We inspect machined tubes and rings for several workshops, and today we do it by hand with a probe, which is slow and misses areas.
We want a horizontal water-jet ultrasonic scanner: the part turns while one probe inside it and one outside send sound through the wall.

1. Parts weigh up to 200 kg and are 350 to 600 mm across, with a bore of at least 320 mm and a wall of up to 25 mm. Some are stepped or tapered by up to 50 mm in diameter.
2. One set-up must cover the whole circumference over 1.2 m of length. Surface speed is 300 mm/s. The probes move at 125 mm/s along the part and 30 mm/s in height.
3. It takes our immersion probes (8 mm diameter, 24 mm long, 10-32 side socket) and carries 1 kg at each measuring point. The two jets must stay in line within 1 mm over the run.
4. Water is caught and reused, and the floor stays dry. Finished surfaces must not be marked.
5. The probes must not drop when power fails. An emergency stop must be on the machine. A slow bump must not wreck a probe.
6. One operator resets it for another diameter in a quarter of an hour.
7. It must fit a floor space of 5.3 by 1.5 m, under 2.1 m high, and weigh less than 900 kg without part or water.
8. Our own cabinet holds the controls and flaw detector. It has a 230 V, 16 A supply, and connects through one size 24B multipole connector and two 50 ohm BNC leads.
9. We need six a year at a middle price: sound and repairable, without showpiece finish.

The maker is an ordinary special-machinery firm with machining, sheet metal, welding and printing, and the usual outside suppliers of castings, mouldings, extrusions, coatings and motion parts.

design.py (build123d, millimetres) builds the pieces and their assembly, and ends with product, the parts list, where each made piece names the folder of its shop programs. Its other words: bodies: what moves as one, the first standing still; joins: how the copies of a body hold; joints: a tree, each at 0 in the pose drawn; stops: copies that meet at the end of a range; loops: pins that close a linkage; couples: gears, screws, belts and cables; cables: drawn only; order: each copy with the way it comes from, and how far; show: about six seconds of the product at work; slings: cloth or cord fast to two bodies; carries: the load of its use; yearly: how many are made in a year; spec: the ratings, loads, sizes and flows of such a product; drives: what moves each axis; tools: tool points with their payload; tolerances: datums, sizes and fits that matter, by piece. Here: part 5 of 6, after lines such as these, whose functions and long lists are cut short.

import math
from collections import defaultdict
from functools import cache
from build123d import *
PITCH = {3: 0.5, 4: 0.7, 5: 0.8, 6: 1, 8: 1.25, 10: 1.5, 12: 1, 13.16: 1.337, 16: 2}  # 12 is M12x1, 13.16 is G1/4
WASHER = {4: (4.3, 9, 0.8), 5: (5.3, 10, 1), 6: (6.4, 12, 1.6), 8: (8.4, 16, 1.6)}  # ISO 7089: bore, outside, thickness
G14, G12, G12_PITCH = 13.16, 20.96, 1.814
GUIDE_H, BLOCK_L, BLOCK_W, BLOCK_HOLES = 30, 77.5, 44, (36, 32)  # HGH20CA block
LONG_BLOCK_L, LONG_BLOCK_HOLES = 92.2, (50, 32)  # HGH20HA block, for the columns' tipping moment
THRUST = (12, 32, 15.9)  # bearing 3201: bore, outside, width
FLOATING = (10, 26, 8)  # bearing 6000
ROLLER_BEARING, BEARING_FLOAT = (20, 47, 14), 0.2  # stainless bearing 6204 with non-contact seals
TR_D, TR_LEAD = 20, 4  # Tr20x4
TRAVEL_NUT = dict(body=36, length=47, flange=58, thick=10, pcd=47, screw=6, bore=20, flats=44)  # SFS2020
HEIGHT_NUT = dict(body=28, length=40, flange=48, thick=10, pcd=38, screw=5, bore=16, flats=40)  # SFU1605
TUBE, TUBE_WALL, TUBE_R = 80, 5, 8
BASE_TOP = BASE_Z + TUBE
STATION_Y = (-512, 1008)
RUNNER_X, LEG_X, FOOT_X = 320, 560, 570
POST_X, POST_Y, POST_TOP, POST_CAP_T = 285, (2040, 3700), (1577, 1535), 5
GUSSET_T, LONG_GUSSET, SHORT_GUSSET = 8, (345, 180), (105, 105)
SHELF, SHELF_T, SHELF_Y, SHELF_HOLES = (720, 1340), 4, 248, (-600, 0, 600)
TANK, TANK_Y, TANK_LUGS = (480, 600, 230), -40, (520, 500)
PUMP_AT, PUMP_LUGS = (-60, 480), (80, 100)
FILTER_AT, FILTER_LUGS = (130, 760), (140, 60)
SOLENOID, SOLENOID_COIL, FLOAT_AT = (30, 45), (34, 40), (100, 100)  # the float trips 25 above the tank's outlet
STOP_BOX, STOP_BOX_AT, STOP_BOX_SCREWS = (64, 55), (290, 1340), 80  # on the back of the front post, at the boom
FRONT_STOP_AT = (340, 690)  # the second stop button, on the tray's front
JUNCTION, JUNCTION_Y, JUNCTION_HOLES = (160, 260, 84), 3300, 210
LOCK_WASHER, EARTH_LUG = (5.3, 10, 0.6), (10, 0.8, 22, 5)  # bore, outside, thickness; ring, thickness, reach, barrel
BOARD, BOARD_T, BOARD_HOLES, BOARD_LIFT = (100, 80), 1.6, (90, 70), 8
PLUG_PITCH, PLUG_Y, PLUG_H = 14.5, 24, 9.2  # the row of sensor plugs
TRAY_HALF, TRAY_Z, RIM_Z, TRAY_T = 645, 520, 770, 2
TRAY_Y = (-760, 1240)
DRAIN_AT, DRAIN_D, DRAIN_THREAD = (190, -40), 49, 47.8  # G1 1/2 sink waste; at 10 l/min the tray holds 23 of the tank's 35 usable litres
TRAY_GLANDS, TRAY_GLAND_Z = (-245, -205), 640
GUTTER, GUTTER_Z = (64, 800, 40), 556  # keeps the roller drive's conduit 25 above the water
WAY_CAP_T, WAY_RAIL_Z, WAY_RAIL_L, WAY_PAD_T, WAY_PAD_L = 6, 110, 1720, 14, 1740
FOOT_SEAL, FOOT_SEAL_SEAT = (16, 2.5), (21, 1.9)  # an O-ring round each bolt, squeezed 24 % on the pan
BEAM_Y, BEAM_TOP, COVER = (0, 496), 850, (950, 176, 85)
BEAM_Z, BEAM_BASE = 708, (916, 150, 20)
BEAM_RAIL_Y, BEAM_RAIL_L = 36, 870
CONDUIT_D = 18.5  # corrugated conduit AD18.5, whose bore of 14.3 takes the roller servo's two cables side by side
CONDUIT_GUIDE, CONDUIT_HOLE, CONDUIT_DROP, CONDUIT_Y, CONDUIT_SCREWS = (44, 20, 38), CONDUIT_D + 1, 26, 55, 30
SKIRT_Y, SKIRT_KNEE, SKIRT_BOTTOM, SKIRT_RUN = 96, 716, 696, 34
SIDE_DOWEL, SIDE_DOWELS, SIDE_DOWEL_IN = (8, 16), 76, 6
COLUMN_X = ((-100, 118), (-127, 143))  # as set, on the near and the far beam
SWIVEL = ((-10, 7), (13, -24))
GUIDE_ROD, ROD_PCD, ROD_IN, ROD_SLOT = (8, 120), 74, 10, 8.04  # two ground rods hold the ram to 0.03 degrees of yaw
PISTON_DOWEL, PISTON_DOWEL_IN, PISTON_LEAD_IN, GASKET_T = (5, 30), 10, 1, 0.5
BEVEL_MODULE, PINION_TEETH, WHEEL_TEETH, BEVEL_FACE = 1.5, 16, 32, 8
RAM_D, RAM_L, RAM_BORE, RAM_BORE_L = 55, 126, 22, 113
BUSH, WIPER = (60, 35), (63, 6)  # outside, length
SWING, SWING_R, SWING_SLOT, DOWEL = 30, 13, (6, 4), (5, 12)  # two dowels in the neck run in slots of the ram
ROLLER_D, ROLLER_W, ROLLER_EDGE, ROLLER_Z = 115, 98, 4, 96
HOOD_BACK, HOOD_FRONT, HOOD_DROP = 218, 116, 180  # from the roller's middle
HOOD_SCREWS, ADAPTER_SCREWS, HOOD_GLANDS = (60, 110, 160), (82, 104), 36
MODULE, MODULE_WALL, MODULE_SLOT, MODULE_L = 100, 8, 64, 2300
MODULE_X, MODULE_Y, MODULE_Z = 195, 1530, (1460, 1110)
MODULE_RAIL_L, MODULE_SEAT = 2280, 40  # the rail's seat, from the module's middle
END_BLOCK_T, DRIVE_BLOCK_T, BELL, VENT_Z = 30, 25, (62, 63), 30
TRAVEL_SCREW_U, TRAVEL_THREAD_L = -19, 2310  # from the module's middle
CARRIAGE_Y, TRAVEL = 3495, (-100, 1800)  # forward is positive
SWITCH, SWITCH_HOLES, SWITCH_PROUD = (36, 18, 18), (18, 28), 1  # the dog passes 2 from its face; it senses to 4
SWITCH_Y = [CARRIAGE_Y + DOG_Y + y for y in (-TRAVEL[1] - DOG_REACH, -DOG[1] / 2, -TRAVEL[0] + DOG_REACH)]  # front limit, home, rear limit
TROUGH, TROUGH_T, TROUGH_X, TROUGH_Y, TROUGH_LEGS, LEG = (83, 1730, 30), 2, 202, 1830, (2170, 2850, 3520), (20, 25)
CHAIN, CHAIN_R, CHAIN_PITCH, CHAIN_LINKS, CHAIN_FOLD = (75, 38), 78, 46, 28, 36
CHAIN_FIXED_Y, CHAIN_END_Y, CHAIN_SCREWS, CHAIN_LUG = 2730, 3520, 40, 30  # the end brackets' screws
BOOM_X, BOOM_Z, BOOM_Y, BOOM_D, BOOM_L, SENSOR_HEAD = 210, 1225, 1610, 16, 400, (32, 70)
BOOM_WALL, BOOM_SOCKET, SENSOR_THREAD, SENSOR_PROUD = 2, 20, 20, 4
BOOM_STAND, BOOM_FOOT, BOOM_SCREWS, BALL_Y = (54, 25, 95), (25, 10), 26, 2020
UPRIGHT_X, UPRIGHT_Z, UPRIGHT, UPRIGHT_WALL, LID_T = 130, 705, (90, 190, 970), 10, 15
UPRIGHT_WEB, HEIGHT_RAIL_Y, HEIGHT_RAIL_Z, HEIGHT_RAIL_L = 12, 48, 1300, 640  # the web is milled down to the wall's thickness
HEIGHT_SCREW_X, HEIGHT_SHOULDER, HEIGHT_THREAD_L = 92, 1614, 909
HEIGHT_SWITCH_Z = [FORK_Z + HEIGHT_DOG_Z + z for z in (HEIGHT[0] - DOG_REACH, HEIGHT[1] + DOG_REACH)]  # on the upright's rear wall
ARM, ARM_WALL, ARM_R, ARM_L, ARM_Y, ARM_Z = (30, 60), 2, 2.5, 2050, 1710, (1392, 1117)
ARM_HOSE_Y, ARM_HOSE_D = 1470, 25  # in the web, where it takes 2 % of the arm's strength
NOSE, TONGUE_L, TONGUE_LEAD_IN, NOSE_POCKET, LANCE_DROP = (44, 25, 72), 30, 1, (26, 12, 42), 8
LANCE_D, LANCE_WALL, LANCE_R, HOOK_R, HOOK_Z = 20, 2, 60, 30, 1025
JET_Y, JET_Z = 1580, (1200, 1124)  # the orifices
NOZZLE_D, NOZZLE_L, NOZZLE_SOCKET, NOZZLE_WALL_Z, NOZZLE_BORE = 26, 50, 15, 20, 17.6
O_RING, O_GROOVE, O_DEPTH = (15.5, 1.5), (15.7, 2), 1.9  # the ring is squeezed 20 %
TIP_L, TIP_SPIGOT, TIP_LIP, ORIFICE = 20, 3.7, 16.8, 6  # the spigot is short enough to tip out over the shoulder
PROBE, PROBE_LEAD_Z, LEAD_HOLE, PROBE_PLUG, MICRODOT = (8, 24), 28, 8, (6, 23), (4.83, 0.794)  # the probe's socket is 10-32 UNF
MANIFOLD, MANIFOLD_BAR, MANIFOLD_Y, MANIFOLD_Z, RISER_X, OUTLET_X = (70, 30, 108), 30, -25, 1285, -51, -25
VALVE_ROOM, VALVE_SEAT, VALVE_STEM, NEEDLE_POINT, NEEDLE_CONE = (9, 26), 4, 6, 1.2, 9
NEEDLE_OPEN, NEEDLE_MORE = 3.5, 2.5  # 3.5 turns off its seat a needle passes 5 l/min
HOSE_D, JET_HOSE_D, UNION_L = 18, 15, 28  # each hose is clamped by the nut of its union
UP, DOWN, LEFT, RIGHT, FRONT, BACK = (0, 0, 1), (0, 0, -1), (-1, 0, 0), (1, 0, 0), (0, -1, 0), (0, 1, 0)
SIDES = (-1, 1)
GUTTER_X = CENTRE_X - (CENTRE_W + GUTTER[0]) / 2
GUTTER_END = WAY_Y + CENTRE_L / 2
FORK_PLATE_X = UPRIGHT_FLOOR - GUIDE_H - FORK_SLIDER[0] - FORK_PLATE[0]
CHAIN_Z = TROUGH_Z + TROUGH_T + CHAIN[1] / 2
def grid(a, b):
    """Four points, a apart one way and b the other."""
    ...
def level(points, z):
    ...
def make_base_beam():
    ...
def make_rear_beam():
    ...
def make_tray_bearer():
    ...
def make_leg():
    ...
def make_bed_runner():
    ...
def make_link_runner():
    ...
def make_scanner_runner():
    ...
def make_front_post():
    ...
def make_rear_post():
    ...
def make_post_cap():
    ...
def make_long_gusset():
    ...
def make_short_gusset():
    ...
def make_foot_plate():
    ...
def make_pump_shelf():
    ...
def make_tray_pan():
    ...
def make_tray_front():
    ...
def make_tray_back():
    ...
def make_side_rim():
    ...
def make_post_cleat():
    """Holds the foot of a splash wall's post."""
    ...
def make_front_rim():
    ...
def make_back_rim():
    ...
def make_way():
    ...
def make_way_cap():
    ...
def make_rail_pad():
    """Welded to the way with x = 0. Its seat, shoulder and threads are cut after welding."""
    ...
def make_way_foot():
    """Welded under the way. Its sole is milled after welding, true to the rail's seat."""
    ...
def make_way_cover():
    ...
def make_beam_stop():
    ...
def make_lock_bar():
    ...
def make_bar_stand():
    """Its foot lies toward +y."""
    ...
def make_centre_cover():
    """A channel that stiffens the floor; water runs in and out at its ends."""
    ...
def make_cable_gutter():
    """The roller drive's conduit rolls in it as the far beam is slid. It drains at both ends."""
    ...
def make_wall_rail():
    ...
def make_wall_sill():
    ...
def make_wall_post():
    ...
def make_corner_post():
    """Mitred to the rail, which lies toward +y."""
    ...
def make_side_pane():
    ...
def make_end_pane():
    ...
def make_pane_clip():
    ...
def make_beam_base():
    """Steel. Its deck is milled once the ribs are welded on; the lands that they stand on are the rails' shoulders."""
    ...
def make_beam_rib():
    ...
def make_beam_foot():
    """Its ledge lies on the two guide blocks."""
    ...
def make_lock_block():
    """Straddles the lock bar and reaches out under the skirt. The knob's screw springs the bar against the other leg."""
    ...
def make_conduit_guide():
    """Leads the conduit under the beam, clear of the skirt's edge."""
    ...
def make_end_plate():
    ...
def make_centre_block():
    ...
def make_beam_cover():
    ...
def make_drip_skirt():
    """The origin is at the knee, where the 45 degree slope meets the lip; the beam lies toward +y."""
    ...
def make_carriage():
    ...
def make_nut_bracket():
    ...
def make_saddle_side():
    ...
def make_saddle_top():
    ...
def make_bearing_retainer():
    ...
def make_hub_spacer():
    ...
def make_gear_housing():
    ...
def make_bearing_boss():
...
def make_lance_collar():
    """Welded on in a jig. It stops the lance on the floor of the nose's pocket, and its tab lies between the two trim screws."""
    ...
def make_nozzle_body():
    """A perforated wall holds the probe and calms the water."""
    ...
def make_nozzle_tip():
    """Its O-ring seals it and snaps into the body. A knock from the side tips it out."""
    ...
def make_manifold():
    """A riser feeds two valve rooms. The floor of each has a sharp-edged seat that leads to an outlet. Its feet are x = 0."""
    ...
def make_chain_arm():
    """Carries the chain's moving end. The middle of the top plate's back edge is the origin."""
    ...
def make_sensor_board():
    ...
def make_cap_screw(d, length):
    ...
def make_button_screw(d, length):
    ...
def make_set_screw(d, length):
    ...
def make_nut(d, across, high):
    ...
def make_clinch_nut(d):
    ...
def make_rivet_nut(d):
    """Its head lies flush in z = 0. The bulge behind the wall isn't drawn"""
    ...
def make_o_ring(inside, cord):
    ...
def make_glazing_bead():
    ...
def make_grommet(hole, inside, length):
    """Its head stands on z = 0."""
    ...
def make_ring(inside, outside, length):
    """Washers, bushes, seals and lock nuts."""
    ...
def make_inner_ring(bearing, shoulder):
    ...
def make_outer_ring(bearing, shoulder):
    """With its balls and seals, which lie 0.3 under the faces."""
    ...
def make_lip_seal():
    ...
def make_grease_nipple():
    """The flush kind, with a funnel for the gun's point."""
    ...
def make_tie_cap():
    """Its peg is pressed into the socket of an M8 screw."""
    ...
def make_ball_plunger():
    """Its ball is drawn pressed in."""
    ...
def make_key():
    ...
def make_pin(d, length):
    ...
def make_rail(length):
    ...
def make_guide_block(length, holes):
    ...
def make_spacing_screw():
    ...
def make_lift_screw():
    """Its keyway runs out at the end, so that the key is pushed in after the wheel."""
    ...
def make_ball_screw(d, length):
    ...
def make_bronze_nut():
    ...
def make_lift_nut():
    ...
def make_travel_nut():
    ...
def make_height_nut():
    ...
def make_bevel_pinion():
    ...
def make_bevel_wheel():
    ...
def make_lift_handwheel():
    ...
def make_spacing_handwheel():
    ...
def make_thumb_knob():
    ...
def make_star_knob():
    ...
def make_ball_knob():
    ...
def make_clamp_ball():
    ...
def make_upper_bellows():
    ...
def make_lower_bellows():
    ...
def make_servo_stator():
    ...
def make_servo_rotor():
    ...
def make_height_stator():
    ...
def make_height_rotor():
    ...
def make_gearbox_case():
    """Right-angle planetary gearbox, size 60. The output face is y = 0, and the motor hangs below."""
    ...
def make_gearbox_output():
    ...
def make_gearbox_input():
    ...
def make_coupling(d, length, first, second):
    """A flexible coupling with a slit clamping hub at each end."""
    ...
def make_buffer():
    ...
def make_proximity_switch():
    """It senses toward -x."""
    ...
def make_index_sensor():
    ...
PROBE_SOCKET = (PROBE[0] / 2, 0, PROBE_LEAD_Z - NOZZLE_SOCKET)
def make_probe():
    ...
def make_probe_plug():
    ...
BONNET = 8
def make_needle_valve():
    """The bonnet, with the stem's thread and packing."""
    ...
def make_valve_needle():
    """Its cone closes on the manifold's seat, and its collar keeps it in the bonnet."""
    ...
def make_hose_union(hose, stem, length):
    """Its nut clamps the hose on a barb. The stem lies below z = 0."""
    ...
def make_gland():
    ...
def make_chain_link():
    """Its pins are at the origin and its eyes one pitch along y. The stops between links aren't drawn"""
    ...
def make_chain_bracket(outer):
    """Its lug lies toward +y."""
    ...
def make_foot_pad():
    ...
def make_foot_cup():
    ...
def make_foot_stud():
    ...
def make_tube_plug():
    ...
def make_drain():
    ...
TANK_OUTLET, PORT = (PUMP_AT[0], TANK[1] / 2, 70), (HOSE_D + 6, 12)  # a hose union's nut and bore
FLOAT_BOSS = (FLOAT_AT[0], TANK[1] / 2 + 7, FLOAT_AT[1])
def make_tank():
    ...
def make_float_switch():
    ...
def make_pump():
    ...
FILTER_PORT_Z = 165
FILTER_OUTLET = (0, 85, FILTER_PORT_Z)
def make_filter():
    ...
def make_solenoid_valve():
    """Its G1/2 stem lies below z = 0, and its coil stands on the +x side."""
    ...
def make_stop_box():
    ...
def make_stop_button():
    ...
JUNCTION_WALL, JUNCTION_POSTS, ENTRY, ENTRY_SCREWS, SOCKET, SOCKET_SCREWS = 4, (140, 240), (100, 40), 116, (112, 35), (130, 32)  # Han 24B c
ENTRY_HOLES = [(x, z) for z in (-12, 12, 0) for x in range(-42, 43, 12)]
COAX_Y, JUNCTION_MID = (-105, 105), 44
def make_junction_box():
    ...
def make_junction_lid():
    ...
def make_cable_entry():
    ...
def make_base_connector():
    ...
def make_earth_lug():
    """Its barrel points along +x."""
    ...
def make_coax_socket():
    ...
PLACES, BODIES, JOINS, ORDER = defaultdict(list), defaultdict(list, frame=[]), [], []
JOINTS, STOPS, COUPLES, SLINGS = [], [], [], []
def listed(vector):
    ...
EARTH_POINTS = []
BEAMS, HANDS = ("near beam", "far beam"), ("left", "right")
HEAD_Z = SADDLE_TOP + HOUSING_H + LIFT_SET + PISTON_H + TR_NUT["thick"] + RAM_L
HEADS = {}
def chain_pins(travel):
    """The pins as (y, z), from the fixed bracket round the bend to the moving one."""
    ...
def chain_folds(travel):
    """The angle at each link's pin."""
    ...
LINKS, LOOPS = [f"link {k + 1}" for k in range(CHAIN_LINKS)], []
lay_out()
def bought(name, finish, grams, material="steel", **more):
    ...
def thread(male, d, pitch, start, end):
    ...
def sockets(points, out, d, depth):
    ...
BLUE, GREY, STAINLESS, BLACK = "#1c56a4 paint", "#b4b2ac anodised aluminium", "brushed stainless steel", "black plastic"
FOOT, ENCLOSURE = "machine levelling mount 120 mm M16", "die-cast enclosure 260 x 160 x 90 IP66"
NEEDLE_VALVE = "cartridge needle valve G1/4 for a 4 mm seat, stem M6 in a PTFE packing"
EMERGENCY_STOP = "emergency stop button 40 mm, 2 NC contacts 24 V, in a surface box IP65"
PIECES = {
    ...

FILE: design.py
    "Index sensor": bought("retro-reflective sensor M12x1, 1.5 m, 24 V PNP, IP67", "stainless steel", 25, threads=[thread(True, 12, 1, (0, 0, 0), (0, 0, 42))]),
    "Probe": bought("ultrasonic immersion probe 10 MHz, 8 mm case, side socket 10-32", "stainless steel", 8, "stainless steel",
                    threads=[thread(False, *MICRODOT, PROBE_SOCKET, Vector(PROBE_SOCKET) - Vector(5, 0, 0))]),
    "Probe plug": bought("watertight coaxial plug 10-32, 50 ohm", "stainless steel", 4, "stainless steel", threads=[thread(True, *MICRODOT, (0, 0, 0), (0, 0, -4))]),
    "Needle valve": bought(NEEDLE_VALVE, "stainless steel", 22, "stainless steel",
                           threads=[thread(True, G14, PITCH[G14], (0, 0, 0), (0, 0, -BONNET)), *sockets([(0, 0, BONNET)], UP, VALVE_STEM, 2 * BONNET)]),
    "Valve needle": bought(NEEDLE_VALVE, "#a9b2b0 plastic", 18, "stainless steel",
                           threads=[thread(True, VALVE_STEM, PITCH[VALVE_STEM], (0, 0, BONNET + NEEDLE_OPEN), (0, 0, -BONNET - NEEDLE_MORE))]),
    "Solenoid valve": bought("solenoid valve G1/2, normally closed, 24 V 8 W, IP65, with hose union", "brass", 450, "brass",
                             threads=[thread(True, G12, G12_PITCH, (0, 0, 0), (0, 0, -12))]),
    "Float switch": bought("side-mounted float switch M16 with reed contact, 24 V", "white plastic", 20, "PP", threads=[thread(True, 16, 2, (0, 0, 0), (0, 0, -12))]),
    "Stop box": bought(EMERGENCY_STOP, "#e0b814 plastic", 130, "PC"),
    "Stop button": bought(EMERGENCY_STOP, "#c0281e plastic", 30, "PC"),
    **{name: bought(f"hose union G1/4 with clamping nut for {hose} hose, stainless", "stainless steel", 45, "stainless steel",
                    threads=[thread(True, G14, PITCH[G14], (0, 0, 0), (0, 0, -6))])
       for name, hose in (("Feed union", "18 x 12"), ("Jet union", "15 x 11"))},
    "Lance union": bought("hose union with 16 mm spigot and clamping nut for 15 x 11 hose, PVC", "#777c80 plastic", 10, "PVC"),
    **{name: bought("cable chain 25 x 63, pitch 46, R75, with end brackets", "#242424 plastic", 45, "PA6-GF30")
       for name in ("Chain link", "Fixed chain bracket", "Moving chain bracket")},
    "Foot pad": bought(FOOT, "black rubber", 200, "rubber NBR"),
    "Foot cup": bought(FOOT, "#d19a1a paint", 1100, "cast iron"),
    "Foot stud": bought(FOOT, "zinc steel", 330, threads=[thread(True, 16, 2, (0, 0, 76), (0, 0, 185))]),
    "Tube plug": bought("ribbed tube insert 80 x 80", BLACK, 40, "LDPE"),
    "Drain": bought("flat sink waste G1 1/2 with grid and gasket", "stainless steel", 110, "stainless steel",
                    threads=[thread(True, DRAIN_THREAD, 2.309, (0, 0, 0), (0, 0, -20))]),
    "Drain nut": bought("back nut G1 1/2, stainless", "stainless steel", 85, "stainless steel",
                        threads=[thread(False, DRAIN_THREAD, 2.309, (0, 0, 0), (0, 0, 10))]),
    "Water tank": bought("water tank 60 litres with lugs and hose union", "white plastic", 5000, "HDPE", threads=sockets([FLOAT_BOSS], BACK, 16, 12)),
    "Pump": bought("magnet-drive centrifugal pump 230 V 90 W, 20 l/min at 1 bar, IP55, thermal cut-out, hose unions", "#30343a paint", 4000),
    "Filter": bought("water filter housing 5 inch with 50 micron cartridge, foot, hose union and G1/2 outlet", "#2a5db0 plastic", 900, "PP",
                     threads=[thread(False, G12, G12_PITCH, FILTER_OUTLET, Vector(FILTER_OUTLET) - Vector(0, 16, 0))]),
    "Junction box": bought(ENCLOSURE, "#8f9496 paint", 1500, "aluminium", threads=sockets(level(grid(*JUNCTION_POSTS), JUNCTION[2]), UP, 4, 12)
                           + sockets(level(grid(*BOARD_HOLES), JUNCTION_WALL + BOARD_LIFT), UP, 3, BOARD_LIFT)
                           + sockets([(s * ENTRY_SCREWS / 2, JUNCTION[1] / 2, JUNCTION_MID) for s in SIDES], BACK, 4, JUNCTION_WALL)
                           + sockets([(-JUNCTION[0] / 2, y, JUNCTION_MID + z) for y, z in grid(*SOCKET_SCREWS)], LEFT, 4, JUNCTION_WALL)
                           + sockets([(-JUNCTION[0] / 2, y, JUNCTION_MID) for y in COAX_Y], LEFT, 12, JUNCTION_WALL)),
    "Junction lid": bought("lid of the " + ENCLOSURE, "#8f9496 paint", 550, "aluminium"),
    "Cable entry": bought("cable entry plate, 24 slit grommets", BLACK, 50, "PA6"),
    "Base connector": bought("heavy-duty modular connector, size 24B bulkhead housing, 16 A 400 V, coded", "#777c80 paint", 380, "aluminium"),
    "Coax socket": bought("BNC bulkhead coupler 50 ohm, insulated, a socket on each side", "nickel", 15, "brass", threads=[thread(True, 12, 1, (0, 0, 0), (0, 0, -8))]),
}


# ================================================================ cables and hoses
def station(body, point, way):
    return [body, listed(point), listed(Vector(way).normalized())]


def laid(body, d, *corners):
    """A run that is clipped down: straights between the corners, and bends of 3.5 diameters. The clips aren't drawn"""
    points = [Vector(p) for p in corners]
    ways = [(b - a).normalized() for a, b in zip(points, points[1:])]
    out = [station(body, points[0], ways[0])]
    for p, a, b in zip(points[1:], ways, ways[1:]):
        half = math.radians(a.get_angle(b) / 2)
        back = max(3.5 * d * math.tan(half), d)
        apex = [station(body, p + (b - a).normalized() * back * math.tan(half / 2), a + b)] if half > 0.35 else []
        out += [station(body, p - a * back, a), *apex, station(body, p + b * back, b)]
    return [*out, station(body, points[-1], ways[-1])]


def hanging(body, before, *points):
    """A free run; the first and the last point only give its ends their directions."""
    points = [Vector(p) for p in (before, *points)]
    return [station(body, p, (p - a).normalized() + (b - p).normalized()) for a, p, b in zip(points, points[1:], points[2:])]


def cable(d, finish, *runs):
    return {"d": d, "finish": finish, "through": sum(runs, [])}


POWER_D, ENCODER_D, SIGNAL_D, SENSOR_D, EARTH_D, COAX_D, WRAP_D = 7, 6, 4, 3, 3, 3.6, 32
SHEATH, EARTH, YELLOW, HOSE = "black rubber", "#7fb21e plastic", "#d2c53c plastic", "#cbbf92 plastic"
BOX_Z, BOX_WALL_X, BOX_END_Y = BASE_TOP + JUNCTION_MID, RUNNER_X - JUNCTION[0] / 2, JUNCTION_Y + JUNCTION[1] / 2
PLUG_TOP = BASE_TOP + JUNCTION_WALL + BOARD_LIFT + BOARD_T + PLUG_H
WATER_INLET = (FORK_PLATE_X + RISER_X, CARRIAGE_Y + MANIFOLD_Y, MANIFOLD_Z - MANIFOLD[2] / 2 - UNION_L)
POST_BACK, LOWER_RUN, UPPER_RUN = POST_Y[1] + TUBE / 2, CHAIN_Z + 2, CHAIN_Z + 2 * CHAIN_R - 2


def grommet(hole, y):
    x, z = ENTRY_HOLES[hole]
    return (RUNNER_X + x, y, BOX_Z + z)


def from_connector(hole, pin):
    """The corners from a contact of the base connector out through a grommet."""
    y = JUNCTION_Y + 45 - 11 * pin
    return [(BOX_WALL_X + 20, *grommet(hole, y)[1:]), grommet(hole, y), grommet(hole, BOX_END_Y + 50)]


def from_board(hole, plug):
    x, y = RUNNER_X + (plug - 2.5) * PLUG_PITCH, JUNCTION_Y + PLUG_Y
    return [(x, y, PLUG_TOP), (x, *grommet(hole, y)[1:]), grommet(hole, BOX_END_Y - 25), grommet(hole, BOX_END_Y + 50)]


def from_socket(hole, k):
    y = JUNCTION_Y + COAX_Y[k]
    return [(BOX_WALL_X + 14, y, BOX_Z), grommet(hole, y), grommet(hole, BOX_END_Y + 50)]


def up_the_post(start, x, top):
    """Over the short gusset, and up the back of the rear post."""
    y, over = POST_BACK + 5, BASE_TOP + SHORT_GUSSET[1] + POST_X + TUBE / 2 - x + 15
    return [*start, (338, 3620, over), (338, y + 6, over), (x, y, over + 110), (x, y, top)]


def through_chain(start, d, lane):
    """From the top of the rear post into the trough, and from link to link as far as the moving bracket."""
    x, pins = TROUGH_X + lane, chain_pins(0)
    feed = laid("frame", d, *start, (x, 3600, LOWER_RUN), (x, CHAIN_FIXED_Y - 10, LOWER_RUN))
    chords = [(Vector(x, *a), Vector(x, *b)) for a, b in zip(pins, pins[1:])]
    return feed + [station(link, (a + b) / 2 + (b - a).cross(Vector(RIGHT)) * 2 / CHAIN_PITCH, b - a) for link, (a, b) in zip(LINKS, chords)]


def from_chain(d, lane, *corners):
    return laid("carriage", d, (TROUGH_X + lane, CHAIN_END_Y - 10, UPPER_RUN), *corners)


def along_the_base(lane, z):
    """From the junction box over the rear beam to the left runner."""
    return [(200 + lane, 3650 - lane, z), (60, 3678 - lane / 2, z), (lane - RUNNER_X, 3678 - lane / 2, z)]


def height_cables():
    out, top = [], UPPER_RUN
    for d, hole, pin, post_x, lane, z, plug in ((POWER_D, 1, 0, 298, 13, 1748, 120), (ENCODER_D, 2, 1, 306, 22, 1804, 118)):
        out.append(cable(d, SHEATH, through_chain(up_the_post(from_connector(hole, pin), post_x, LOWER_RUN), d, lane),
                         from_chain(d, lane, (TROUGH_X + lane, 3580, top), (165, 3580, 1735), (150, CARRIAGE_Y, z), (plug, CARRIAGE_Y, z))))
    y, tail = CARRIAGE_Y + (UPRIGHT[1] + SWITCH[2]) / 2, UPRIGHT_X + HEIGHT_SWITCH_U + SWITCH[0]
    for k, (lane, drop, z) in enumerate(zip((2, 6), (112, 105), HEIGHT_SWITCH_Z)):
        out.append(cable(SENSOR_D, SHEATH, through_chain(up_the_post(from_board(9 + k, k), 287 + 4 * k, LOWER_RUN), SENSOR_D, lane),
                         from_chain(SENSOR_D, lane, (TROUGH_X + lane, y, top + 4 * k), (drop, y, top + 4 * k), (drop, y, z), (tail, y, z))))
    return out


def travel_cables():
    x, z, motor_y = MODULE_X + TRAVEL_SCREW_U, MODULE_Z[0], MODULE_Y + MODULE_L + DRIVE_BLOCK_T + BELL[1]
    out = []
    for d, hole, pin, post_x, plug, y in ((POWER_D, 6, 5, 313, 38, motor_y + 45), (ENCODER_D, 7, 6, 321, 36, motor_y + 84)):
        out.append(cable(d, SHEATH, laid("frame", d, *up_the_post(from_connector(hole, pin), post_x, z - 90), (post_x - 40, y, z), (x + plug, y, z))))
    tail, top = MODULE_X + SWITCH_U + SWITCH[0], z + MODULE / 2 + SWITCH[2] / 2
    for k, y in enumerate(SWITCH_Y):
        lane = 236 - 4 * k
        forward = [(lane, POST_BACK + 5, top)] if y < POST_Y[1] else []
        out.append(cable(SENSOR_D, SHEATH, laid("frame", SENSOR_D, *up_the_post(from_board(11 + k, 2 + k), 262 - 4 * k, top), *forward,
                                                (lane, y, top), (tail, y, top))))
    deck = MODULE_Z[1] + MODULE / 2 + SENSOR_D
    out.append(cable(SENSOR_D, SHEATH, laid("frame", SENSOR_D, *up_the_post(from_board(14, 5), 250, deck), (232, POST_BACK + 5, deck), (232, 2260, deck),
                                            (232, 2200, deck + 20)),
                     laid("boom", SENSOR_D, (BOOM_X, BALL_Y + 70, BOOM_Z), (BOOM_X, BOOM_Y + 44 - SENSOR_PROUD, BOOM_Z))))
    return out


def conduit(side):
    """Along the gutter, round a rolling bend, back through the guide under the far beam, and up to the drive box. side is off its middle."""
    x, low, high, y = GUTTER_X + side, GUTTER_Z + TRAY_T + CONDUIT_D / 2, BEAM_Z - CONDUIT_DROP, BEAM_Y[1]
    r, beam, head = (high - low) / 2, BEAMS[1], HEADS["far left"].body
    bend, clear = y - 45, y + SKIRT_Y + 5
    return [station("frame", (x, GUTTER_END, low), FRONT), station(beam, (x, bend, low), FRONT), station(beam, (x, bend - r, low + r), UP),
            station(beam, (x, bend, high), BACK), station(beam, (x, clear, high), BACK), station(beam, (x, clear + r, high + r), UP),
            station(beam, (x - 8, clear + r + side / 2, 805), (-0.35, 0, 1)), station(head, (-256, 655 + side, 893), UP),
            station(head, (-228, 645 + side, 960), (0.75, -0.15, 0.65))]


def roller_cables():
    """Both run in one conduit, above the water and clear of every sheet's edge."""
    box, out = HEADS["far left"].at(Pos(0, 0, ROLLER_Z)), [cable(CONDUIT_D, SHEATH, conduit(0))]
    for d, hole, pin, s, gland, plug in ((POWER_D, 3, 2, 1, TRAY_GLANDS[1], (2, 144, -110)), (ENCODER_D, 4, 3, -1, TRAY_GLANDS[0], (-2, 146, -142))):
        lane, z, x, y = 5 * s, BASE_TOP + 5, s * HOOD_GLANDS / 2, HOOD_FRONT + 20
        base = laid("frame", d, *from_connector(hole, pin), *along_the_base(lane, z), (lane - RUNNER_X, 1420, z), (gland, 1320, 330),
                    (gland, 1320, TRAY_GLAND_Z), (gland, 1215, TRAY_GLAND_Z))
        tail = hanging(box.body, (-228, 645, 960), box.point((x - 22, y, -229)), box.point((x, y, -215)))
        inside = [station(box.body, box.point((x, y, z)), UP) for z in (-206, -176)] + [station(box.body, box.point(plug), box.way((-0.5 * s, 0.3, 0.8)))]
        out.append(cable(d, SHEATH, base, conduit(3.5 * s), tail, inside))
    return out


def safety_cables():
    """The two stop buttons, the second wired on from the first, the tank's float switch and the water's solenoid valve."""
    z, (x, high), back = BASE_TOP + 8, STOP_BOX_AT, POST_Y[0] + TUBE / 2
    (front_x, front_high), front, over = FRONT_STOP_AT, TRAY_Y[0], BASE_TOP + SHORT_GUSSET[1] + 20
    past_post, past_beam = POST_Y[0] - TUBE / 2 - 15, STATION_Y[0] - TUBE / 2 - 13
    level_z, coil = BASE_TOP + SHELF_T + FLOAT_AT[1], BASE_TOP + SHELF_T + FILTER_PORT_Z + SOLENOID[0] / 2 + SOLENOID_COIL[1] / 2
    float_y, valve_y = TANK_Y + FLOAT_BOSS[1] + 18, FILTER_AT[1] + FILTER_OUTLET[1] + SOLENOID[1] / 2
    return [cable(SIGNAL_D, SHEATH, laid("frame", SIGNAL_D, *corners)) for corners in (
        [*from_connector(23, 1), (412, BOX_END_Y + 50, z), (412, 3120, z), (x, 2950, z), (x, back + 5, z), (x, back + 5, high - 130),
         (x, back + 30, high - 75), (x, back + 30, high - STOP_BOX[0] / 2)],
        [(x + 16, back + 30, high - STOP_BOX[0] / 2), (x + 16, back + 30, high - 75), (x + 16, back + 5, high - 130), (x + 16, back + 5, over + 25),
         (front_x, back + 5, over), (front_x, past_post, over), (front_x, past_post, z), (front_x, past_beam, z), (front_x, past_beam, TRAY_Z - 20),
         (front_x, front - 8, TRAY_Z - 20), (front_x, front - 8, front_high - 130), (front_x, front - 30, front_high - 75),
         (front_x, front - 30, front_high - STOP_BOX[0] / 2)],
        [*from_connector(22, 0.5), *along_the_base(12.5, z), (12.5 - RUNNER_X, 420, z), (-280, float_y + 35, level_z), (FLOAT_AT[0], float_y + 35, level_z),
         (FLOAT_AT[0], float_y, level_z)],
        [*from_connector(21, 0), *along_the_base(-13, z), (-13 - RUNNER_X, 1300, z), (-300, 1120, 380), (-280, 930, 425), (60, valve_y, coil),
         (FILTER_AT[0] - SOLENOID_COIL[0] / 2, valve_y, coil)])]


def fork_feed(dy):
    """Down behind the upright, and the hanging loop up to the fork."""
    return [station("carriage", (85, 3625 + dy, 940), DOWN), station("carriage", (58, 3622 + dy, 845), (-0.6, -0.15, -0.8)),
            station("fork", (-100, 3505 + dy, 845), (-0.5, -0.35, 0.8)), station("fork", (-121, 3478 + dy, 1000), (0.1, 0, 1))]


def probe_cables():
    """Each lead has a plug at both ends, and its spare length is looped round its arm; the lower one lies close, to pass the end pane's slot."""
    upper = [(-84, 3460, 1220), (-79, 3430, 1358), (-52, 3390, 1427), (22, 3330, 1428), (48, 3270, 1385), (12, 3220, 1340), (-24, 3130, 1370),
             (-12, 3040, 1427), (8, 2950, 1426), (22, 2720, 1422), (21, 2450, 1375), (20, 2220, 1348), (21, 1950, 1390), (16, 1740, 1436), (17, 1670, 1432),
             (16, 1640, 1385), (12, 1626, 1320)]
    lower = [(-72, 3462, 1150), (-50, 3400, 1180), (-5, 3200, 1182), (20, 3060, 1160), (25, 2880, 1110), (12, 2820, 1072), (-22, 2775, 1082), (-26, 2740, 1130),
             (-22, 2700, 1150), (-21, 2620, 1100), (-21, 2320, 1068), (-21, 1900, 1140), (-22, 1790, 1135), (-30, 1700, 1125), (-16, 1640, 1134)]
    out = []
    for k, (lane, turns, s) in enumerate(zip((-8, -3), (upper, lower), SIDES)):
        z = JET_Z[k] - s * (NOZZLE_L + TIP_L - PROBE_LEAD_Z)
        dy, x, d = 12 * (2 * k - 1), TROUGH_X + lane, COAX_D
        drop = from_chain(d, lane, (x, 3630 + dy, UPPER_RUN), (85, 3630 + dy, 1560), (85, 3625 + dy, 1000))
        plug = JET_Y + PROBE[0] / 2 + PROBE_PLUG[1]
        behind = plug + 4 * d
        end = laid("fork", d, (0, behind, z + 30), (0, behind, z), (0, plug, z))
        out.append(cable(d, YELLOW, through_chain(up_the_post(from_socket(8 * k, k), 277 + 5 * k, LOWER_RUN), d, lane), drop, fork_feed(dy),
                         hanging("fork", (-121, 3478, 1000), *turns, (0, behind, z + 30)), end))
    return out

def water_hoses():
    deck, lane, z = BASE_TOP + SHELF_T, -21, BASE_TOP + HOSE_D / 2 + 1
    (px, py), (fx, fy), suction, port = PUMP_AT, FILTER_AT, BASE_TOP + SHELF_T + TANK_OUTLET[2], BASE_TOP + SHELF_T + FILTER_PORT_Z
    valve = fy + FILTER_OUTLET[1] + SOLENOID[1] + UNION_L
    rise = [station("fork", (-64, 3470, 1133), (0.68, 0, 0.73))]
    out = [cable(HOSE_D, HOSE, laid("frame", HOSE_D, (px, TANK_Y + TANK[1] / 2 + 30, suction), (px, py - 140, suction))),
           cable(HOSE_D, HOSE, laid("frame", HOSE_D, (px + 30, py - 90, suction + 75), (px + 30, py - 90, deck + 230),
                                    (fx, fy - 200, port), (fx, fy - 85, port))),
           cable(HOSE_D, HOSE, through_chain([(fx, valve, port), (fx, 990, port), (-345, 990, 320), (-345, 1200, z), (-345, 3725, z), (150, 3725, z),
                                              (258, POST_BACK + 35, 340), (258, POST_BACK + 35, LOWER_RUN)], HOSE_D, lane),
                 from_chain(HOSE_D, lane, (TROUGH_X + lane, 3630, UPPER_RUN), (85, 3630, 1560), (85, 3625, 1000)), fork_feed(0), rise,
                 [station("fork", WATER_INLET, UP)]),
           cable(WRAP_D, SHEATH, [station("carriage", (85, 3625, 1000), DOWN)], fork_feed(0), rise)]
    x, y, hole = FORK_PLATE_X + OUTLET_X, CARRIAGE_Y + MANIFOLD_Y - MANIFOLD[1] / 2 - UNION_L, ARM_Y + ARM_HOSE_Y
    for arm, bar in zip(ARM_Z, MANIFOLD_BARS[::-1]):
        outlet = MANIFOLD_Z + bar
        out.append(cable(JET_HOSE_D, HOSE, laid("fork", JET_HOSE_D, (x, y, outlet), (x, y - 42, outlet), (50, hole + 25, arm), (-5, hole - 13.5, arm),
                                                (0, hole - 300, arm - LANCE_DROP), (0, ARM_Y + TONGUE_L + UNION_L, arm - LANCE_DROP))))
    return out


def base_cables():
    (x, y), z = PUMP_AT, BASE_TOP + 8
    terminals = BASE_TOP + SHELF_T + TANK_OUTLET[2] + 42
    shelf, onward, box, tray = EARTH_POINTS
    return [cable(POWER_D, SHEATH, laid("frame", POWER_D, *from_connector(5, 4), *along_the_base(20, z), (20 - RUNNER_X, y + 200, z), (-200, y + 35, terminals),
                                        (x - 18, y + 35, terminals))),
            cable(5, SHEATH, laid("frame", 5, (BOX_WALL_X + 20, JUNCTION_Y - 30, BOX_Z), (RUNNER_X - 20, JUNCTION_Y - 30, BOX_Z),
                                  (RUNNER_X - 20, JUNCTION_Y - 30, PLUG_TOP))),
            cable(EARTH_D, EARTH, laid("frame", EARTH_D, (BOX_WALL_X + 20, JUNCTION_Y - 46, BOX_Z), (BOX_WALL_X + 34, JUNCTION_Y - 46, BOX_Z),
                                       (BOX_WALL_X + 34, *box[1:]), box)),
            cable(EARTH_D, EARTH, laid("frame", EARTH_D, *from_connector(15, 7), *along_the_base(29, z), (29 - RUNNER_X, 1100, z),
                                       (shelf[0], 960, shelf[2]), shelf)),
            cable(EARTH_D, EARTH, laid("frame", EARTH_D, onward, (onward[0], 1100, onward[2]), (tray[0], tray[1] + 25, 330), (*tray[:2], 600), tray))]


if __name__ == "__main__":
    assembly = Compound(children=[
        *[place * make_base_beam() for place in PLACES["Base beam"]],  # Base beam
        *[place * make_bed_runner() for place in PLACES["Bed runner"]],  # Bed runner
        *[place * make_link_runner() for place in PLACES["Link runner"]],  # Link runner
        *[place * make_scanner_runner() for place in PLACES["Scanner runner"]],  # Scanner runner
        *[place * make_rear_beam() for place in PLACES["Rear beam"]],  # Rear beam
        *[place * make_foot_plate() for place in PLACES["Foot plate"]],  # Foot plate
        *[place * make_leg() for place in PLACES["Leg"]],  # Leg
        *[place * make_tray_bearer() for place in PLACES["Tray bearer"]],  # Tray bearer
        *[place * make_front_post() for place in PLACES["Front post"]],  # Front post
        *[place * make_long_gusset() for place in PLACES["Long gusset"]],  # Long gusset
        *[place * make_short_gusset() for place in PLACES["Short gusset"]],  # Short gusset
        *[place * make_post_cap() for place in PLACES["Post cap"]],  # Post cap
        *[place * make_rear_post() for place in PLACES["Rear post"]],  # Rear post
        *[place * make_tube_plug() for place in PLACES["Tube plug"]],  # Tube plug
        *[place * make_foot_pad() for place in PLACES["Foot pad"]],  # Foot pad
        *[place * make_foot_cup() for place in PLACES["Foot cup"]],  # Foot cup
        *[place * make_foot_stud() for place in PLACES["Foot stud"]],  # Foot stud
        *[place * make_nut(16, 24, 14.8) for place in PLACES["Nut M16"]],  # Nut M16
        *[place * make_pump_shelf() for place in PLACES["Pump shelf"]],  # Pump shelf
        *[place * make_clinch_nut(5) for place in PLACES["Clinch nut M5"]],  # Clinch nut M5
        *[place * make_tank() for place in PLACES["Water tank"]],  # Water tank
        *[place * make_pump() for place in PLACES["Pump"]],  # Pump
        *[place * make_filter() for place in PLACES["Filter"]],  # Filter
        *[place * make_float_switch() for place in PLACES["Float switch"]],  # Float switch
        *[place * make_solenoid_valve() for place in PLACES["Solenoid valve"]],  # Solenoid valve
        *[place * make_stop_box() for place in PLACES["Stop box"]],  # Stop box
        *[place * make_stop_button() for place in PLACES["Stop button"]],  # Stop button
        *[place * make_ring(*LOCK_WASHER) for place in PLACES["Toothed washer"]],  # Toothed washer
        *[place * make_earth_lug() for place in PLACES["Earth lug"]],  # Earth lug
        *[place * make_junction_box() for place in PLACES["Junction box"]],  # Junction box
        *[place * make_sensor_board() for place in PLACES["Sensor board"]],  # Sensor board
        *[place * make_cable_entry() for place in PLACES["Cable entry"]],  # Cable entry
        *[place * make_base_connector() for place in PLACES["Base connector"]],  # Base connector
        *[place * make_coax_socket() for place in PLACES["Coax socket"]],  # Coax socket
        *[place * make_junction_lid() for place in PLACES["Junction lid"]],  # Junction lid
        *[place * make_tray_pan() for place in PLACES["Tray pan"]],  # Tray pan
        *[place * make_way() for place in PLACES["Way"]],  # Way
        *[place * make_rivet_nut(8) for place in PLACES["Rivet nut M8"]],  # Rivet nut M8
        *[place * make_way_cap() for place in PLACES["Way cap"]],  # Way cap
        *[place * make_rail_pad() for place in PLACES["Rail pad"]],  # Rail pad
        *[place * make_way_foot() for place in PLACES["Way foot"]],  # Way foot
        *[place * make_o_ring(*FOOT_SEAL) for place in PLACES["Foot seal"]],  # Foot seal
        *[place * make_lock_bar() for place in PLACES["Lock bar"]],  # Lock bar
        *[place * make_bar_stand() for place in PLACES["Bar stand"]],  # Bar stand
        *[place * make_centre_cover() for place in PLACES["Centre cover"]],  # Centre cover
        *[place * make_cable_gutter() for place in PLACES["Cable gutter"]],  # Cable gutter
        *[place * make_tray_front() for place in PLACES["Tray front"]],  # Tray front
        *[place * make_tray_back() for place in PLACES["Tray back"]],  # Tray back
        *[place * make_post_cleat() for place in PLACES["Post cleat"]],  # Post cleat
        *[place * make_front_rim() for place in PLACES["Front rim"]],  # Front rim
        *[place * make_back_rim() for place in PLACES["Back rim"]],  # Back rim
        *[place * make_side_rim() for place in PLACES["Side rim"]],  # Side rim
        *[place * make_drain() for place in PLACES["Drain"]],  # Drain
        *[place * make_nut(DRAIN_THREAD, 58, 10) for place in PLACES["Drain nut"]],  # Drain nut
        *[place * make_ring(*WASHER[8]) for place in PLACES["Washer M8"]],  # Washer M8
        *[place * make_gland() for place in PLACES["Cable gland"]],  # Cable gland
        *[place * make_nut(16, 20, 5) for place in PLACES["Gland nut"]],  # Gland nut
        *[place * make_rail(WAY_RAIL_L) for place in PLACES["Way rail"]],  # Way rail
        *[place * make_guide_block(BLOCK_L, BLOCK_HOLES) for place in PLACES["Guide block"]],  # Guide block
        *[place * make_beam_stop() for place in PLACES["Beam stop"]],  # Beam stop
        *[place * make_buffer() for place in PLACES["Buffer"]],  # Buffer
        *[place * make_way_cover() for place in PLACES["Way cover"]],  # Way cover
        *[place * make_beam_base() for place in PLACES["Beam base"]],  # Beam base
        *[place * make_beam_rib() for place in PLACES["Beam rib"]],  # Beam rib
        *[place * make_beam_foot() for place in PLACES["Beam foot"]],  # Beam foot
        *[place * make_lock_block() for place in PLACES["Lock block"]],  # Lock block
        *[place * make_star_knob() for place in PLACES["Lock knob"]],  # Lock knob
        *[place * make_conduit_guide() for place in PLACES["Conduit guide"]],  # Conduit guide
        *[place * make_rail(BEAM_RAIL_L) for place in PLACES["Beam rail"]],  # Beam rail
        *[place * make_guide_block(LONG_BLOCK_L, LONG_BLOCK_HOLES) for place in PLACES["Long guide block"]],  # Long guide block
        *[place * make_centre_block() for place in PLACES["Centre block"]],  # Centre block
        *[place * make_carriage() for place in PLACES["Carriage"]],  # Carriage
        *[place * make_spacing_screw() for place in PLACES["Spacing screw"]],  # Spacing screw
        *[place * make_bronze_nut() for place in PLACES["Spacing nut"]],  # Spacing nut
        *[place * make_nut_bracket() for place in PLACES["Nut bracket"]],  # Nut bracket
        *[place * make_outer_ring(FLOATING, 15.1) for place in PLACES["Bearing 6000 outer"]],  # Bearing 6000 outer
        *[place * make_inner_ring(FLOATING, 15.1) for place in PLACES["Bearing 6000 inner"]],  # Bearing 6000 inner
        *[place * make_end_plate() for place in PLACES["End plate"]],  # End plate
        *[place * make_outer_ring(THRUST, 18) for place in PLACES["Bearing 3201 outer"]],  # Bearing 3201 outer
        *[place * make_inner_ring(THRUST, 18) for place in PLACES["Bearing 3201 inner"]],  # Bearing 3201 inner
        *[place * make_bearing_retainer() for place in PLACES["Bearing retainer"]],  # Bearing retainer
        *[place * make_drip_skirt() for place in PLACES["Drip skirt"]],  # Drip skirt
        *[place * make_beam_cover() for place in PLACES["Beam cover"]],  # Beam cover
        *[place * make_saddle_side() for place in PLACES["Saddle side"]],  # Saddle side
        *[place * make_pin(*SIDE_DOWEL) for place in PLACES["Side dowel"]],  # Side dowel
        *[place * make_hub_spacer() for place in PLACES["Hub spacer"]],  # Hub spacer
        *[place * make_key() for place in PLACES["Key"]],  # Key
        *[place * make_spacing_handwheel() for place in PLACES["Spacing handwheel"]],  # Spacing handwheel
        *[place * make_ring(5.3, 20, 2) for place in PLACES["End washer"]],  # End washer
        *[place * make_cap_screw(5, 12) for place in PLACES["End screw"]],  # End screw
        *[place * make_gear_housing() for place in PLACES["Gear housing"]],  # Gear housing
        *[place * make_grease_nipple() for place in PLACES["Grease nipple"]],  # Grease nipple
        *[place * make_pin(*GUIDE_ROD) for place in PLACES["Guide rod"]],  # Guide rod
        *[place * make_ram() for place in PLACES["Ram"]],  # Ram
        *[place * make_lift_screw() for place in PLACES["Lift screw"]],  # Lift screw
        *[place * make_lift_nut() for place in PLACES["Lift nut"]],  # Lift nut
        *[place * make_guide_piston() for place in PLACES["Guide piston"]],  # Guide piston
        *[place * make_pin(*PISTON_DOWEL) for place in PLACES["Piston dowel"]],  # Piston dowel
        *[place * make_ring(*WASHER[4]) for place in PLACES["Washer M4"]],  # Washer M4
        *[place * make_bevel_wheel() for place in PLACES["Bevel wheel"]],  # Bevel wheel
        *[place * make_column_profile() for place in PLACES["Column profile"]],  # Column profile
        *[place * make_column_cap() for place in PLACES["Column cap"]],  # Column cap
        *[place * make_column_gasket() for place in PLACES["Column gasket"]],  # Column gasket
        *[place * make_tie_cap() for place in PLACES["Tie cap"]],  # Tie cap
        *[place * make_ring(RAM_D + 0.02, *BUSH) for place in PLACES["Ram bush"]],  # Ram bush
        *[place * make_ring(RAM_D - 0.06, *WIPER) for place in PLACES["Ram wiper"]],  # Ram wiper
        *[place * make_saddle_top() for place in PLACES["Saddle top"]],  # Saddle top
        *[place * make_pinion_shaft() for place in PLACES["Pinion shaft"]],  # Pinion shaft
        *[place * make_bevel_pinion() for place in PLACES["Bevel pinion"]],  # Bevel pinion
        *[place * make_pin(3, 20) for place in PLACES["Cross pin"]],  # Cross pin
        *[place * make_bearing_boss() for place in PLACES["Bearing boss"]],  # Bearing boss
        *[place * make_lift_handwheel() for place in PLACES["Lift handwheel"]],  # Lift handwheel
        *[place * make_ring(38.5, 60, 1.5) for place in PLACES["Handwheel ring"]],  # Handwheel ring
        *[place * make_swivel_neck() for place in PLACES["Swivel neck"]],  # Swivel neck
        *[place * make_pin(*DOWEL) for place in PLACES["Dowel"]],  # Dowel
        *[place * make_fork_base() for place in PLACES["Fork base"]],  # Fork base
        *[place * make_roller_axle() for place in PLACES["Roller axle"]],  # Roller axle
        *[place * make_roller_core() for place in PLACES["Roller core"]],  # Roller core
        *[place * make_roller_tyre() for place in PLACES["Roller tyre"]],  # Roller tyre
        *[place * make_cheek() for place in PLACES["Cheek"]],  # Cheek
        *[place * make_outer_ring(ROLLER_BEARING, 28.6) for place in PLACES["Bearing 6204 outer"]],  # Bearing 6204 outer
        *[place * make_inner_ring(ROLLER_BEARING, 28.6) for place in PLACES["Bearing 6204 inner"]],  # Bearing 6204 inner
        *[place * make_seal_cover() for place in PLACES["Seal cover"]],  # Seal cover
        *[place * make_lip_seal() for place in PLACES["Lip seal"]],  # Lip seal
        *[place * make_drive_axle() for place in PLACES["Drive axle"]],  # Drive axle
        *[place * make_drive_cheek() for place in PLACES["Drive cheek"]],  # Drive cheek
        *[place * make_drive_adapter() for place in PLACES["Drive adapter"]],  # Drive adapter
        *[place * make_gearbox_case() for place in PLACES["Gearbox case"]],  # Gearbox case
        *[place * make_gearbox_output() for place in PLACES["Gearbox output"]],  # Gearbox output
        *[place * make_gearbox_input() for place in PLACES["Gearbox input"]],  # Gearbox input
        *[place * make_servo_stator() for place in PLACES["Roller servo stator"]],  # Roller servo stator
        *[place * make_servo_rotor() for place in PLACES["Roller servo rotor"]],  # Roller servo rotor
        *[place * make_coupling(40, 50, 14, 14) for place in PLACES["Roller coupling"]],  # Roller coupling
        *[place * make_drive_floor() for place in PLACES["Drive floor"]],  # Drive floor
        *[place * make_clinch_nut(3) for place in PLACES["Clinch nut M3"]],  # Clinch nut M3
        *[place * make_drive_hood() for place in PLACES["Drive hood"]],  # Drive hood
        *[place * make_hood_side() for place in PLACES["Hood side"]],  # Hood side
        *[place * make_thumb_knob() for place in PLACES["Thumb knob"]],  # Thumb knob
        *[place * make_ball_plunger() for place in PLACES["Ball plunger"]],  # Ball plunger
        *[place * make_module_bracket() for place in PLACES["Module bracket"]],  # Module bracket
        *[place * make_bracket_web() for place in PLACES["Bracket web"]],  # Bracket web
        *[place * make_lower_module() for place in PLACES["Lower module"]],  # Lower module
        *[place * make_rail(MODULE_RAIL_L) for place in PLACES["Module rail"]],  # Module rail
        *[place * make_travel_slider() for place in PLACES["Travel slider"]],  # Travel slider
        *[place * make_end_block() for place in PLACES["End block"]],  # End block
        *[place * make_cover_strip() for place in PLACES["Cover strip"]],  # Cover strip
        *[place * make_slide_table() for place in PLACES["Slide table"]],  # Slide table
        *[place * make_ring(*WASHER[6]) for place in PLACES["Washer M6"]],  # Washer M6
        *[place * make_ring(*WASHER[5]) for place in PLACES["Washer M5"]],  # Washer M5
        *[place * make_boom_stand() for place in PLACES["Boom stand"]],  # Boom stand
        *[place * make_sensor_head() for place in PLACES["Sensor head"]],  # Sensor head
        *[place * make_boom_rod() for place in PLACES["Boom rod"]],  # Boom rod
        *[place * make_grommet(BOOM_D - 2 * BOOM_WALL + 0.4, 3.2, 8) for place in PLACES["Boom grommet"]],  # Boom grommet
        *[place * make_index_sensor() for place in PLACES["Index sensor"]],  # Index sensor
        *[place * make_nut(12, 18, 6) for place in PLACES["Sensor nut"]],  # Sensor nut
        *[place * make_clamp_ball() for place in PLACES["Clamp ball"]],  # Clamp ball
        *[place * make_ball_knob() for place in PLACES["Boom knob"]],  # Boom knob
        *[place * make_upper_module() for place in PLACES["Upper module"]],  # Upper module
        *[place * make_travel_nut_holder() for place in PLACES["Travel nut holder"]],  # Travel nut holder
        *[place * make_ball_screw(TRAVEL_NUT["bore"], TRAVEL_THREAD_L) for place in PLACES["Travel screw"]],  # Travel screw
        *[place * make_travel_nut() for place in PLACES["Travel nut"]],  # Travel nut
        *[place * make_drive_block() for place in PLACES["Drive block"]],  # Drive block
        *[place * make_ring(12, 22, 8) for place in PLACES["Lock nut"]],  # Lock nut
        *[place * make_coupling(30, 36, 10, 14) for place in PLACES["Travel coupling"]],  # Travel coupling
        *[place * make_motor_bell() for place in PLACES["Motor bell"]],  # Motor bell
        *[place * make_servo_stator() for place in PLACES["Travel servo stator"]],  # Travel servo stator
        *[place * make_servo_rotor() for place in PLACES["Travel servo rotor"]],  # Travel servo rotor
        *[place * make_proximity_switch() for place in PLACES["Limit switch"]],  # Limit switch
        *[place * make_switch_dog() for place in PLACES["Switch dog"]],  # Switch dog
        *[place * make_upright() for place in PLACES["Upright"]],  # Upright
        *[place * make_rail(HEIGHT_RAIL_L) for place in PLACES["Height rail"]],  # Height rail
        *[place * make_ball_screw(HEIGHT_NUT["bore"], HEIGHT_THREAD_L) for place in PLACES["Height screw"]],  # Height screw
        *[place * make_height_nut() for place in PLACES["Height nut"]],  # Height nut
        *[place * make_height_nut_holder() for place in PLACES["Height nut holder"]],  # Height nut holder
        *[place * make_bearing_block() for place in PLACES["Bearing block"]],  # Bearing block
        *[place * make_coupling(25, 34, 10, 8) for place in PLACES["Height coupling"]],  # Height coupling
        *[place * make_fork_slider() for place in PLACES["Fork slider"]],  # Fork slider
        *[place * make_bottom_plate() for place in PLACES["Bottom plate"]],  # Bottom plate
        *[place * make_top_plate() for place in PLACES["Top plate"]],  # Top plate
        *[place * make_height_stator() for place in PLACES["Height servo stator"]],  # Height servo stator
        *[place * make_height_rotor() for place in PLACES["Height servo rotor"]],  # Height servo rotor
        *[place * make_height_stop() for place in PLACES["Height stop"]],  # Height stop
        *[place * make_upper_bellows() for place in PLACES["Upper bellows"]],  # Upper bellows
        *[place * make_lower_bellows() for place in PLACES["Lower bellows"]],  # Lower bellows
        *[place * make_fork_plate() for place in PLACES["Fork plate"]],  # Fork plate
        *[place * make_manifold() for place in PLACES["Manifold"]],  # Manifold
        *[place * make_needle_valve() for place in PLACES["Needle valve"]],  # Needle valve
        *[place * make_valve_needle() for place in PLACES["Valve needle"]],  # Valve needle
        *[place * make_hose_union(JET_HOSE_D, G14, 6) for place in PLACES["Jet union"]],  # Jet union
        *[place * make_hose_union(HOSE_D, G14, 6) for place in PLACES["Feed union"]],  # Feed union
        *[place * make_probe_arm() for place in PLACES["Probe arm"]],  # Probe arm
        *[place * make_grommet(ARM_HOSE_D + 0.6, 22.5, 3) for place in PLACES["Hose grommet"]],  # Hose grommet
        *[place * make_arm_nose() for place in PLACES["Arm nose"]],  # Arm nose
        *[place * make_upper_lance() for place in PLACES["Upper lance"]],  # Upper lance
        *[place * make_lance_collar() for place in PLACES["Lance collar"]],  # Lance collar
        *[place * make_hose_union(JET_HOSE_D, LANCE_D - 2 * LANCE_WALL - 0.1, 15) for place in PLACES["Lance union"]],  # Lance union
        *[place * make_nozzle_body() for place in PLACES["Nozzle body"]],  # Nozzle body
        *[place * make_probe() for place in PLACES["Probe"]],  # Probe
        *[place * make_probe_plug() for place in PLACES["Probe plug"]],  # Probe plug
        *[place * make_grommet(LEAD_HOLE + 0.6, PROBE_PLUG[0] - 0.4, 4) for place in PLACES["Lead grommet"]],  # Lead grommet
        *[place * make_nozzle_tip() for place in PLACES["Nozzle tip"]],  # Nozzle tip
        *[place * make_o_ring(*O_RING) for place in PLACES["O-ring"]],  # O-ring
        *[place * make_arm_seat() for place in PLACES["Arm seat"]],  # Arm seat
        *[place * make_arm_clamp() for place in PLACES["Arm clamp"]],  # Arm clamp
        *[place * make_lower_lance() for place in PLACES["Lower lance"]],  # Lower lance
        *[place * make_trough_leg() for place in PLACES["Trough leg"]],  # Trough leg
        *[place * make_chain_trough() for place in PLACES["Chain trough"]],  # Chain trough
        *[place * make_chain_arm() for place in PLACES["Chain arm"]],  # Chain arm
        *[place * make_chain_link() for place in PLACES["Chain link"]],  # Chain link
        *[place * make_chain_bracket(True) for place in PLACES["Fixed chain bracket"]],  # Fixed chain bracket
        *[place * make_chain_bracket(False) for place in PLACES["Moving chain bracket"]],  # Moving chain bracket
        *[place * make_rivet_nut(5) for place in PLACES["Rivet nut M5"]],  # Rivet nut M5
        *[place * make_wall_rail() for place in PLACES["Wall rail"]],  # Wall rail
        *[place * make_corner_post() for place in PLACES["Corner post"]],  # Corner post
        *[place * make_wall_post() for place in PLACES["Wall post"]],  # Wall post
        *[place * make_wall_sill() for place in PLACES["Wall sill"]],  # Wall sill
        *[place * make_side_pane() for place in PLACES["Side pane"]],  # Side pane
        *[place * make_glazing_bead() for place in PLACES["Glazing bead"]],  # Glazing bead
        *[place * make_end_pane() for place in PLACES["End pane"]],  # End pane
        *[place * make_pane_clip() for place in PLACES["Pane clip"]],  # Pane clip
        *[place * make_button_screw(3, 6) for place in PLACES["Button screw M3x6"]],  # Button screw M3x6
        *[place * make_button_screw(4, 8) for place in PLACES["Button screw M4x8"]],  # Button screw M4x8
        *[place * make_button_screw(5, 8) for place in PLACES["Button screw M5x8"]],  # Button screw M5x8
        *[place * make_button_screw(5, 10) for place in PLACES["Button screw M5x10"]],  # Button screw M5x10
        *[place * make_button_screw(6, 35) for place in PLACES["Button screw M6x35"]],  # Button screw M6x35
        *[place * make_cap_screw(3, 8) for place in PLACES["Screw M3x8"]],  # Screw M3x8
        *[place * make_cap_screw(3, 10) for place in PLACES["Screw M3x10"]],  # Screw M3x10
        *[place * make_cap_screw(3, 20) for place in PLACES["Screw M3x20"]],  # Screw M3x20
        *[place * make_cap_screw(4, 10) for place in PLACES["Screw M4x10"]],  # Screw M4x10
        *[place * make_cap_screw(4, 12) for place in PLACES["Screw M4x12"]],  # Screw M4x12
        *[place * make_cap_screw(4, 16) for place in PLACES["Screw M4x16"]],  # Screw M4x16
        *[place * make_cap_screw(4, 20) for place in PLACES["Screw M4x20"]],  # Screw M4x20
        *[place * make_cap_screw(4, 30) for place in PLACES["Screw M4x30"]],  # Screw M4x30
        *[place * make_cap_screw(4, 70) for place in PLACES["Screw M4x70"]],  # Screw M4x70
        *[place * make_cap_screw(5, 8) for place in PLACES["Screw M5x8"]],  # Screw M5x8
        *[place * make_cap_screw(5, 10) for place in PLACES["Screw M5x10"]],  # Screw M5x10
        *[place * make_cap_screw(5, 12) for place in PLACES["Screw M5x12"]],  # Screw M5x12
        *[place * make_cap_screw(5, 16) for place in PLACES["Screw M5x16"]],  # Screw M5x16
        *[place * make_cap_screw(5, 20) for place in PLACES["Screw M5x20"]],  # Screw M5x20
        *[place * make_cap_screw(5, 25) for place in PLACES["Screw M5x25"]],  # Screw M5x25
        *[place * make_cap_screw(5, 35) for place in PLACES["Screw M5x35"]],  # Screw M5x35
        *[place * make_cap_screw(5, 40) for place in PLACES["Screw M5x40"]],  # Screw M5x40
        *[place * make_cap_screw(5, 50) for place in PLACES["Screw M5x50"]],  # Screw M5x50
        *[place * make_cap_screw(5, 60) for place in PLACES["Screw M5x60"]],  # Screw M5x60
        *[place * make_cap_screw(5, 80) for place in PLACES["Screw M5x80"]],  # Screw M5x80
        *[place * make_cap_screw(6, 12) for place in PLACES["Screw M6x12"]],  # Screw M6x12
        *[place * make_cap_screw(6, 16) for place in PLACES["Screw M6x16"]],  # Screw M6x16
        *[place * make_cap_screw(6, 20) for place in PLACES["Screw M6x20"]],  # Screw M6x20
        *[place * make_cap_screw(6, 25) for place in PLACES["Screw M6x25"]],  # Screw M6x25
        *[place * make_cap_screw(6, 30) for place in PLACES["Screw M6x30"]],  # Screw M6x30
        *[place * make_cap_screw(6, 50) for place in PLACES["Screw M6x50"]],  # Screw M6x50
        *[place * make_cap_screw(6, 60) for place in PLACES["Screw M6x60"]],  # Screw M6x60
        *[place * make_cap_screw(8, 25) for place in PLACES["Screw M8x25"]],  # Screw M8x25
        *[place * make_cap_screw(8, 40) for place in PLACES["Screw M8x40"]],  # Screw M8x40
        *[place * make_cap_screw(8, 60) for place in PLACES["Screw M8x60"]],  # Screw M8x60
        *[place * make_cap_screw(8, 160) for place in PLACES["Screw M8x160"]],  # Screw M8x160
        *[place * make_set_screw(4, 16) for place in PLACES["Set screw M4x16"]],  # Set screw M4x16
        *[place * make_set_screw(6, 16) for place in PLACES["Set screw M6x16"]],  # Set screw M6x16
        *[place * make_set_screw(6, 20) for place in PLACES["Set screw M6x20"]],  # Set screw M6x20
    ])


def glide(start, end, seconds, **moves):
    """The probes travel while the chain rolls, half a link at a time; moves gives other joints as (from, to)."""
    count, rest = round(2 * abs(end - start) / CHAIN_PITCH), chain_folds(0)
    for k in range(1, count + 1):
        between = lambda a, b: round(a + (b - a) * k / count, 3)
        folds = {link: round(a - b, 3) for link, a, b in zip(LINKS, chain_folds(between(start, end)), rest)}
        yield {"move": {"probe travel": between(start, end), **{name: between(*ends) for name, ends in moves.items()}, **folds},
               "seconds": round(seconds / count, 3), "steady": True}


def set_up(spacing, lift):
    """The handwheels bring every column to this distance from the middle and raise it; the heads are turned straight."""
    moves = {}
    for beam, places, swivels in zip(BEAMS, COLUMN_X, SWIVEL):
        for hand, x, swivel in zip(HANDS, places, swivels):
            tag = f"{beam.split()[0]} {hand}"
            moves[f"{tag} spacing wheel"] = (abs(x) - spacing) * 360 / TR_LEAD
            moves[f"{tag} lift wheel"] = lift * 360 / TR_LEAD * WHEEL_TEETH / PINION_TEETH
            moves[f"{tag} swivel"] = -swivel
    return moves


ROLLERS, SCAN_FROM, SCAN_TO = ("part rotation", "near left idler", "near right idler", "far right idler"), 920, 1656
PART_D, PART_SPACING, PART_LIFT, STANDOFF = 400, 125, 6, 38
PART_BOTTOM = HEAD_Z + ROLLER_Z + PART_LIFT + math.sqrt(((PART_D + ROLLER_D) / 2) ** 2 - PART_SPACING ** 2) - PART_D / 2

product = {
    "name": "Horizontal water-jet ultrasonic scanner",
    "yearly": 6,
    "pieces": PIECES,
    "bodies": dict(BODIES),
    "joins": JOINS,
    "joints": JOINTS,
    "stops": STOPS,
    "loops": LOOPS,
    "couples": COUPLES,
    "slings": SLINGS,
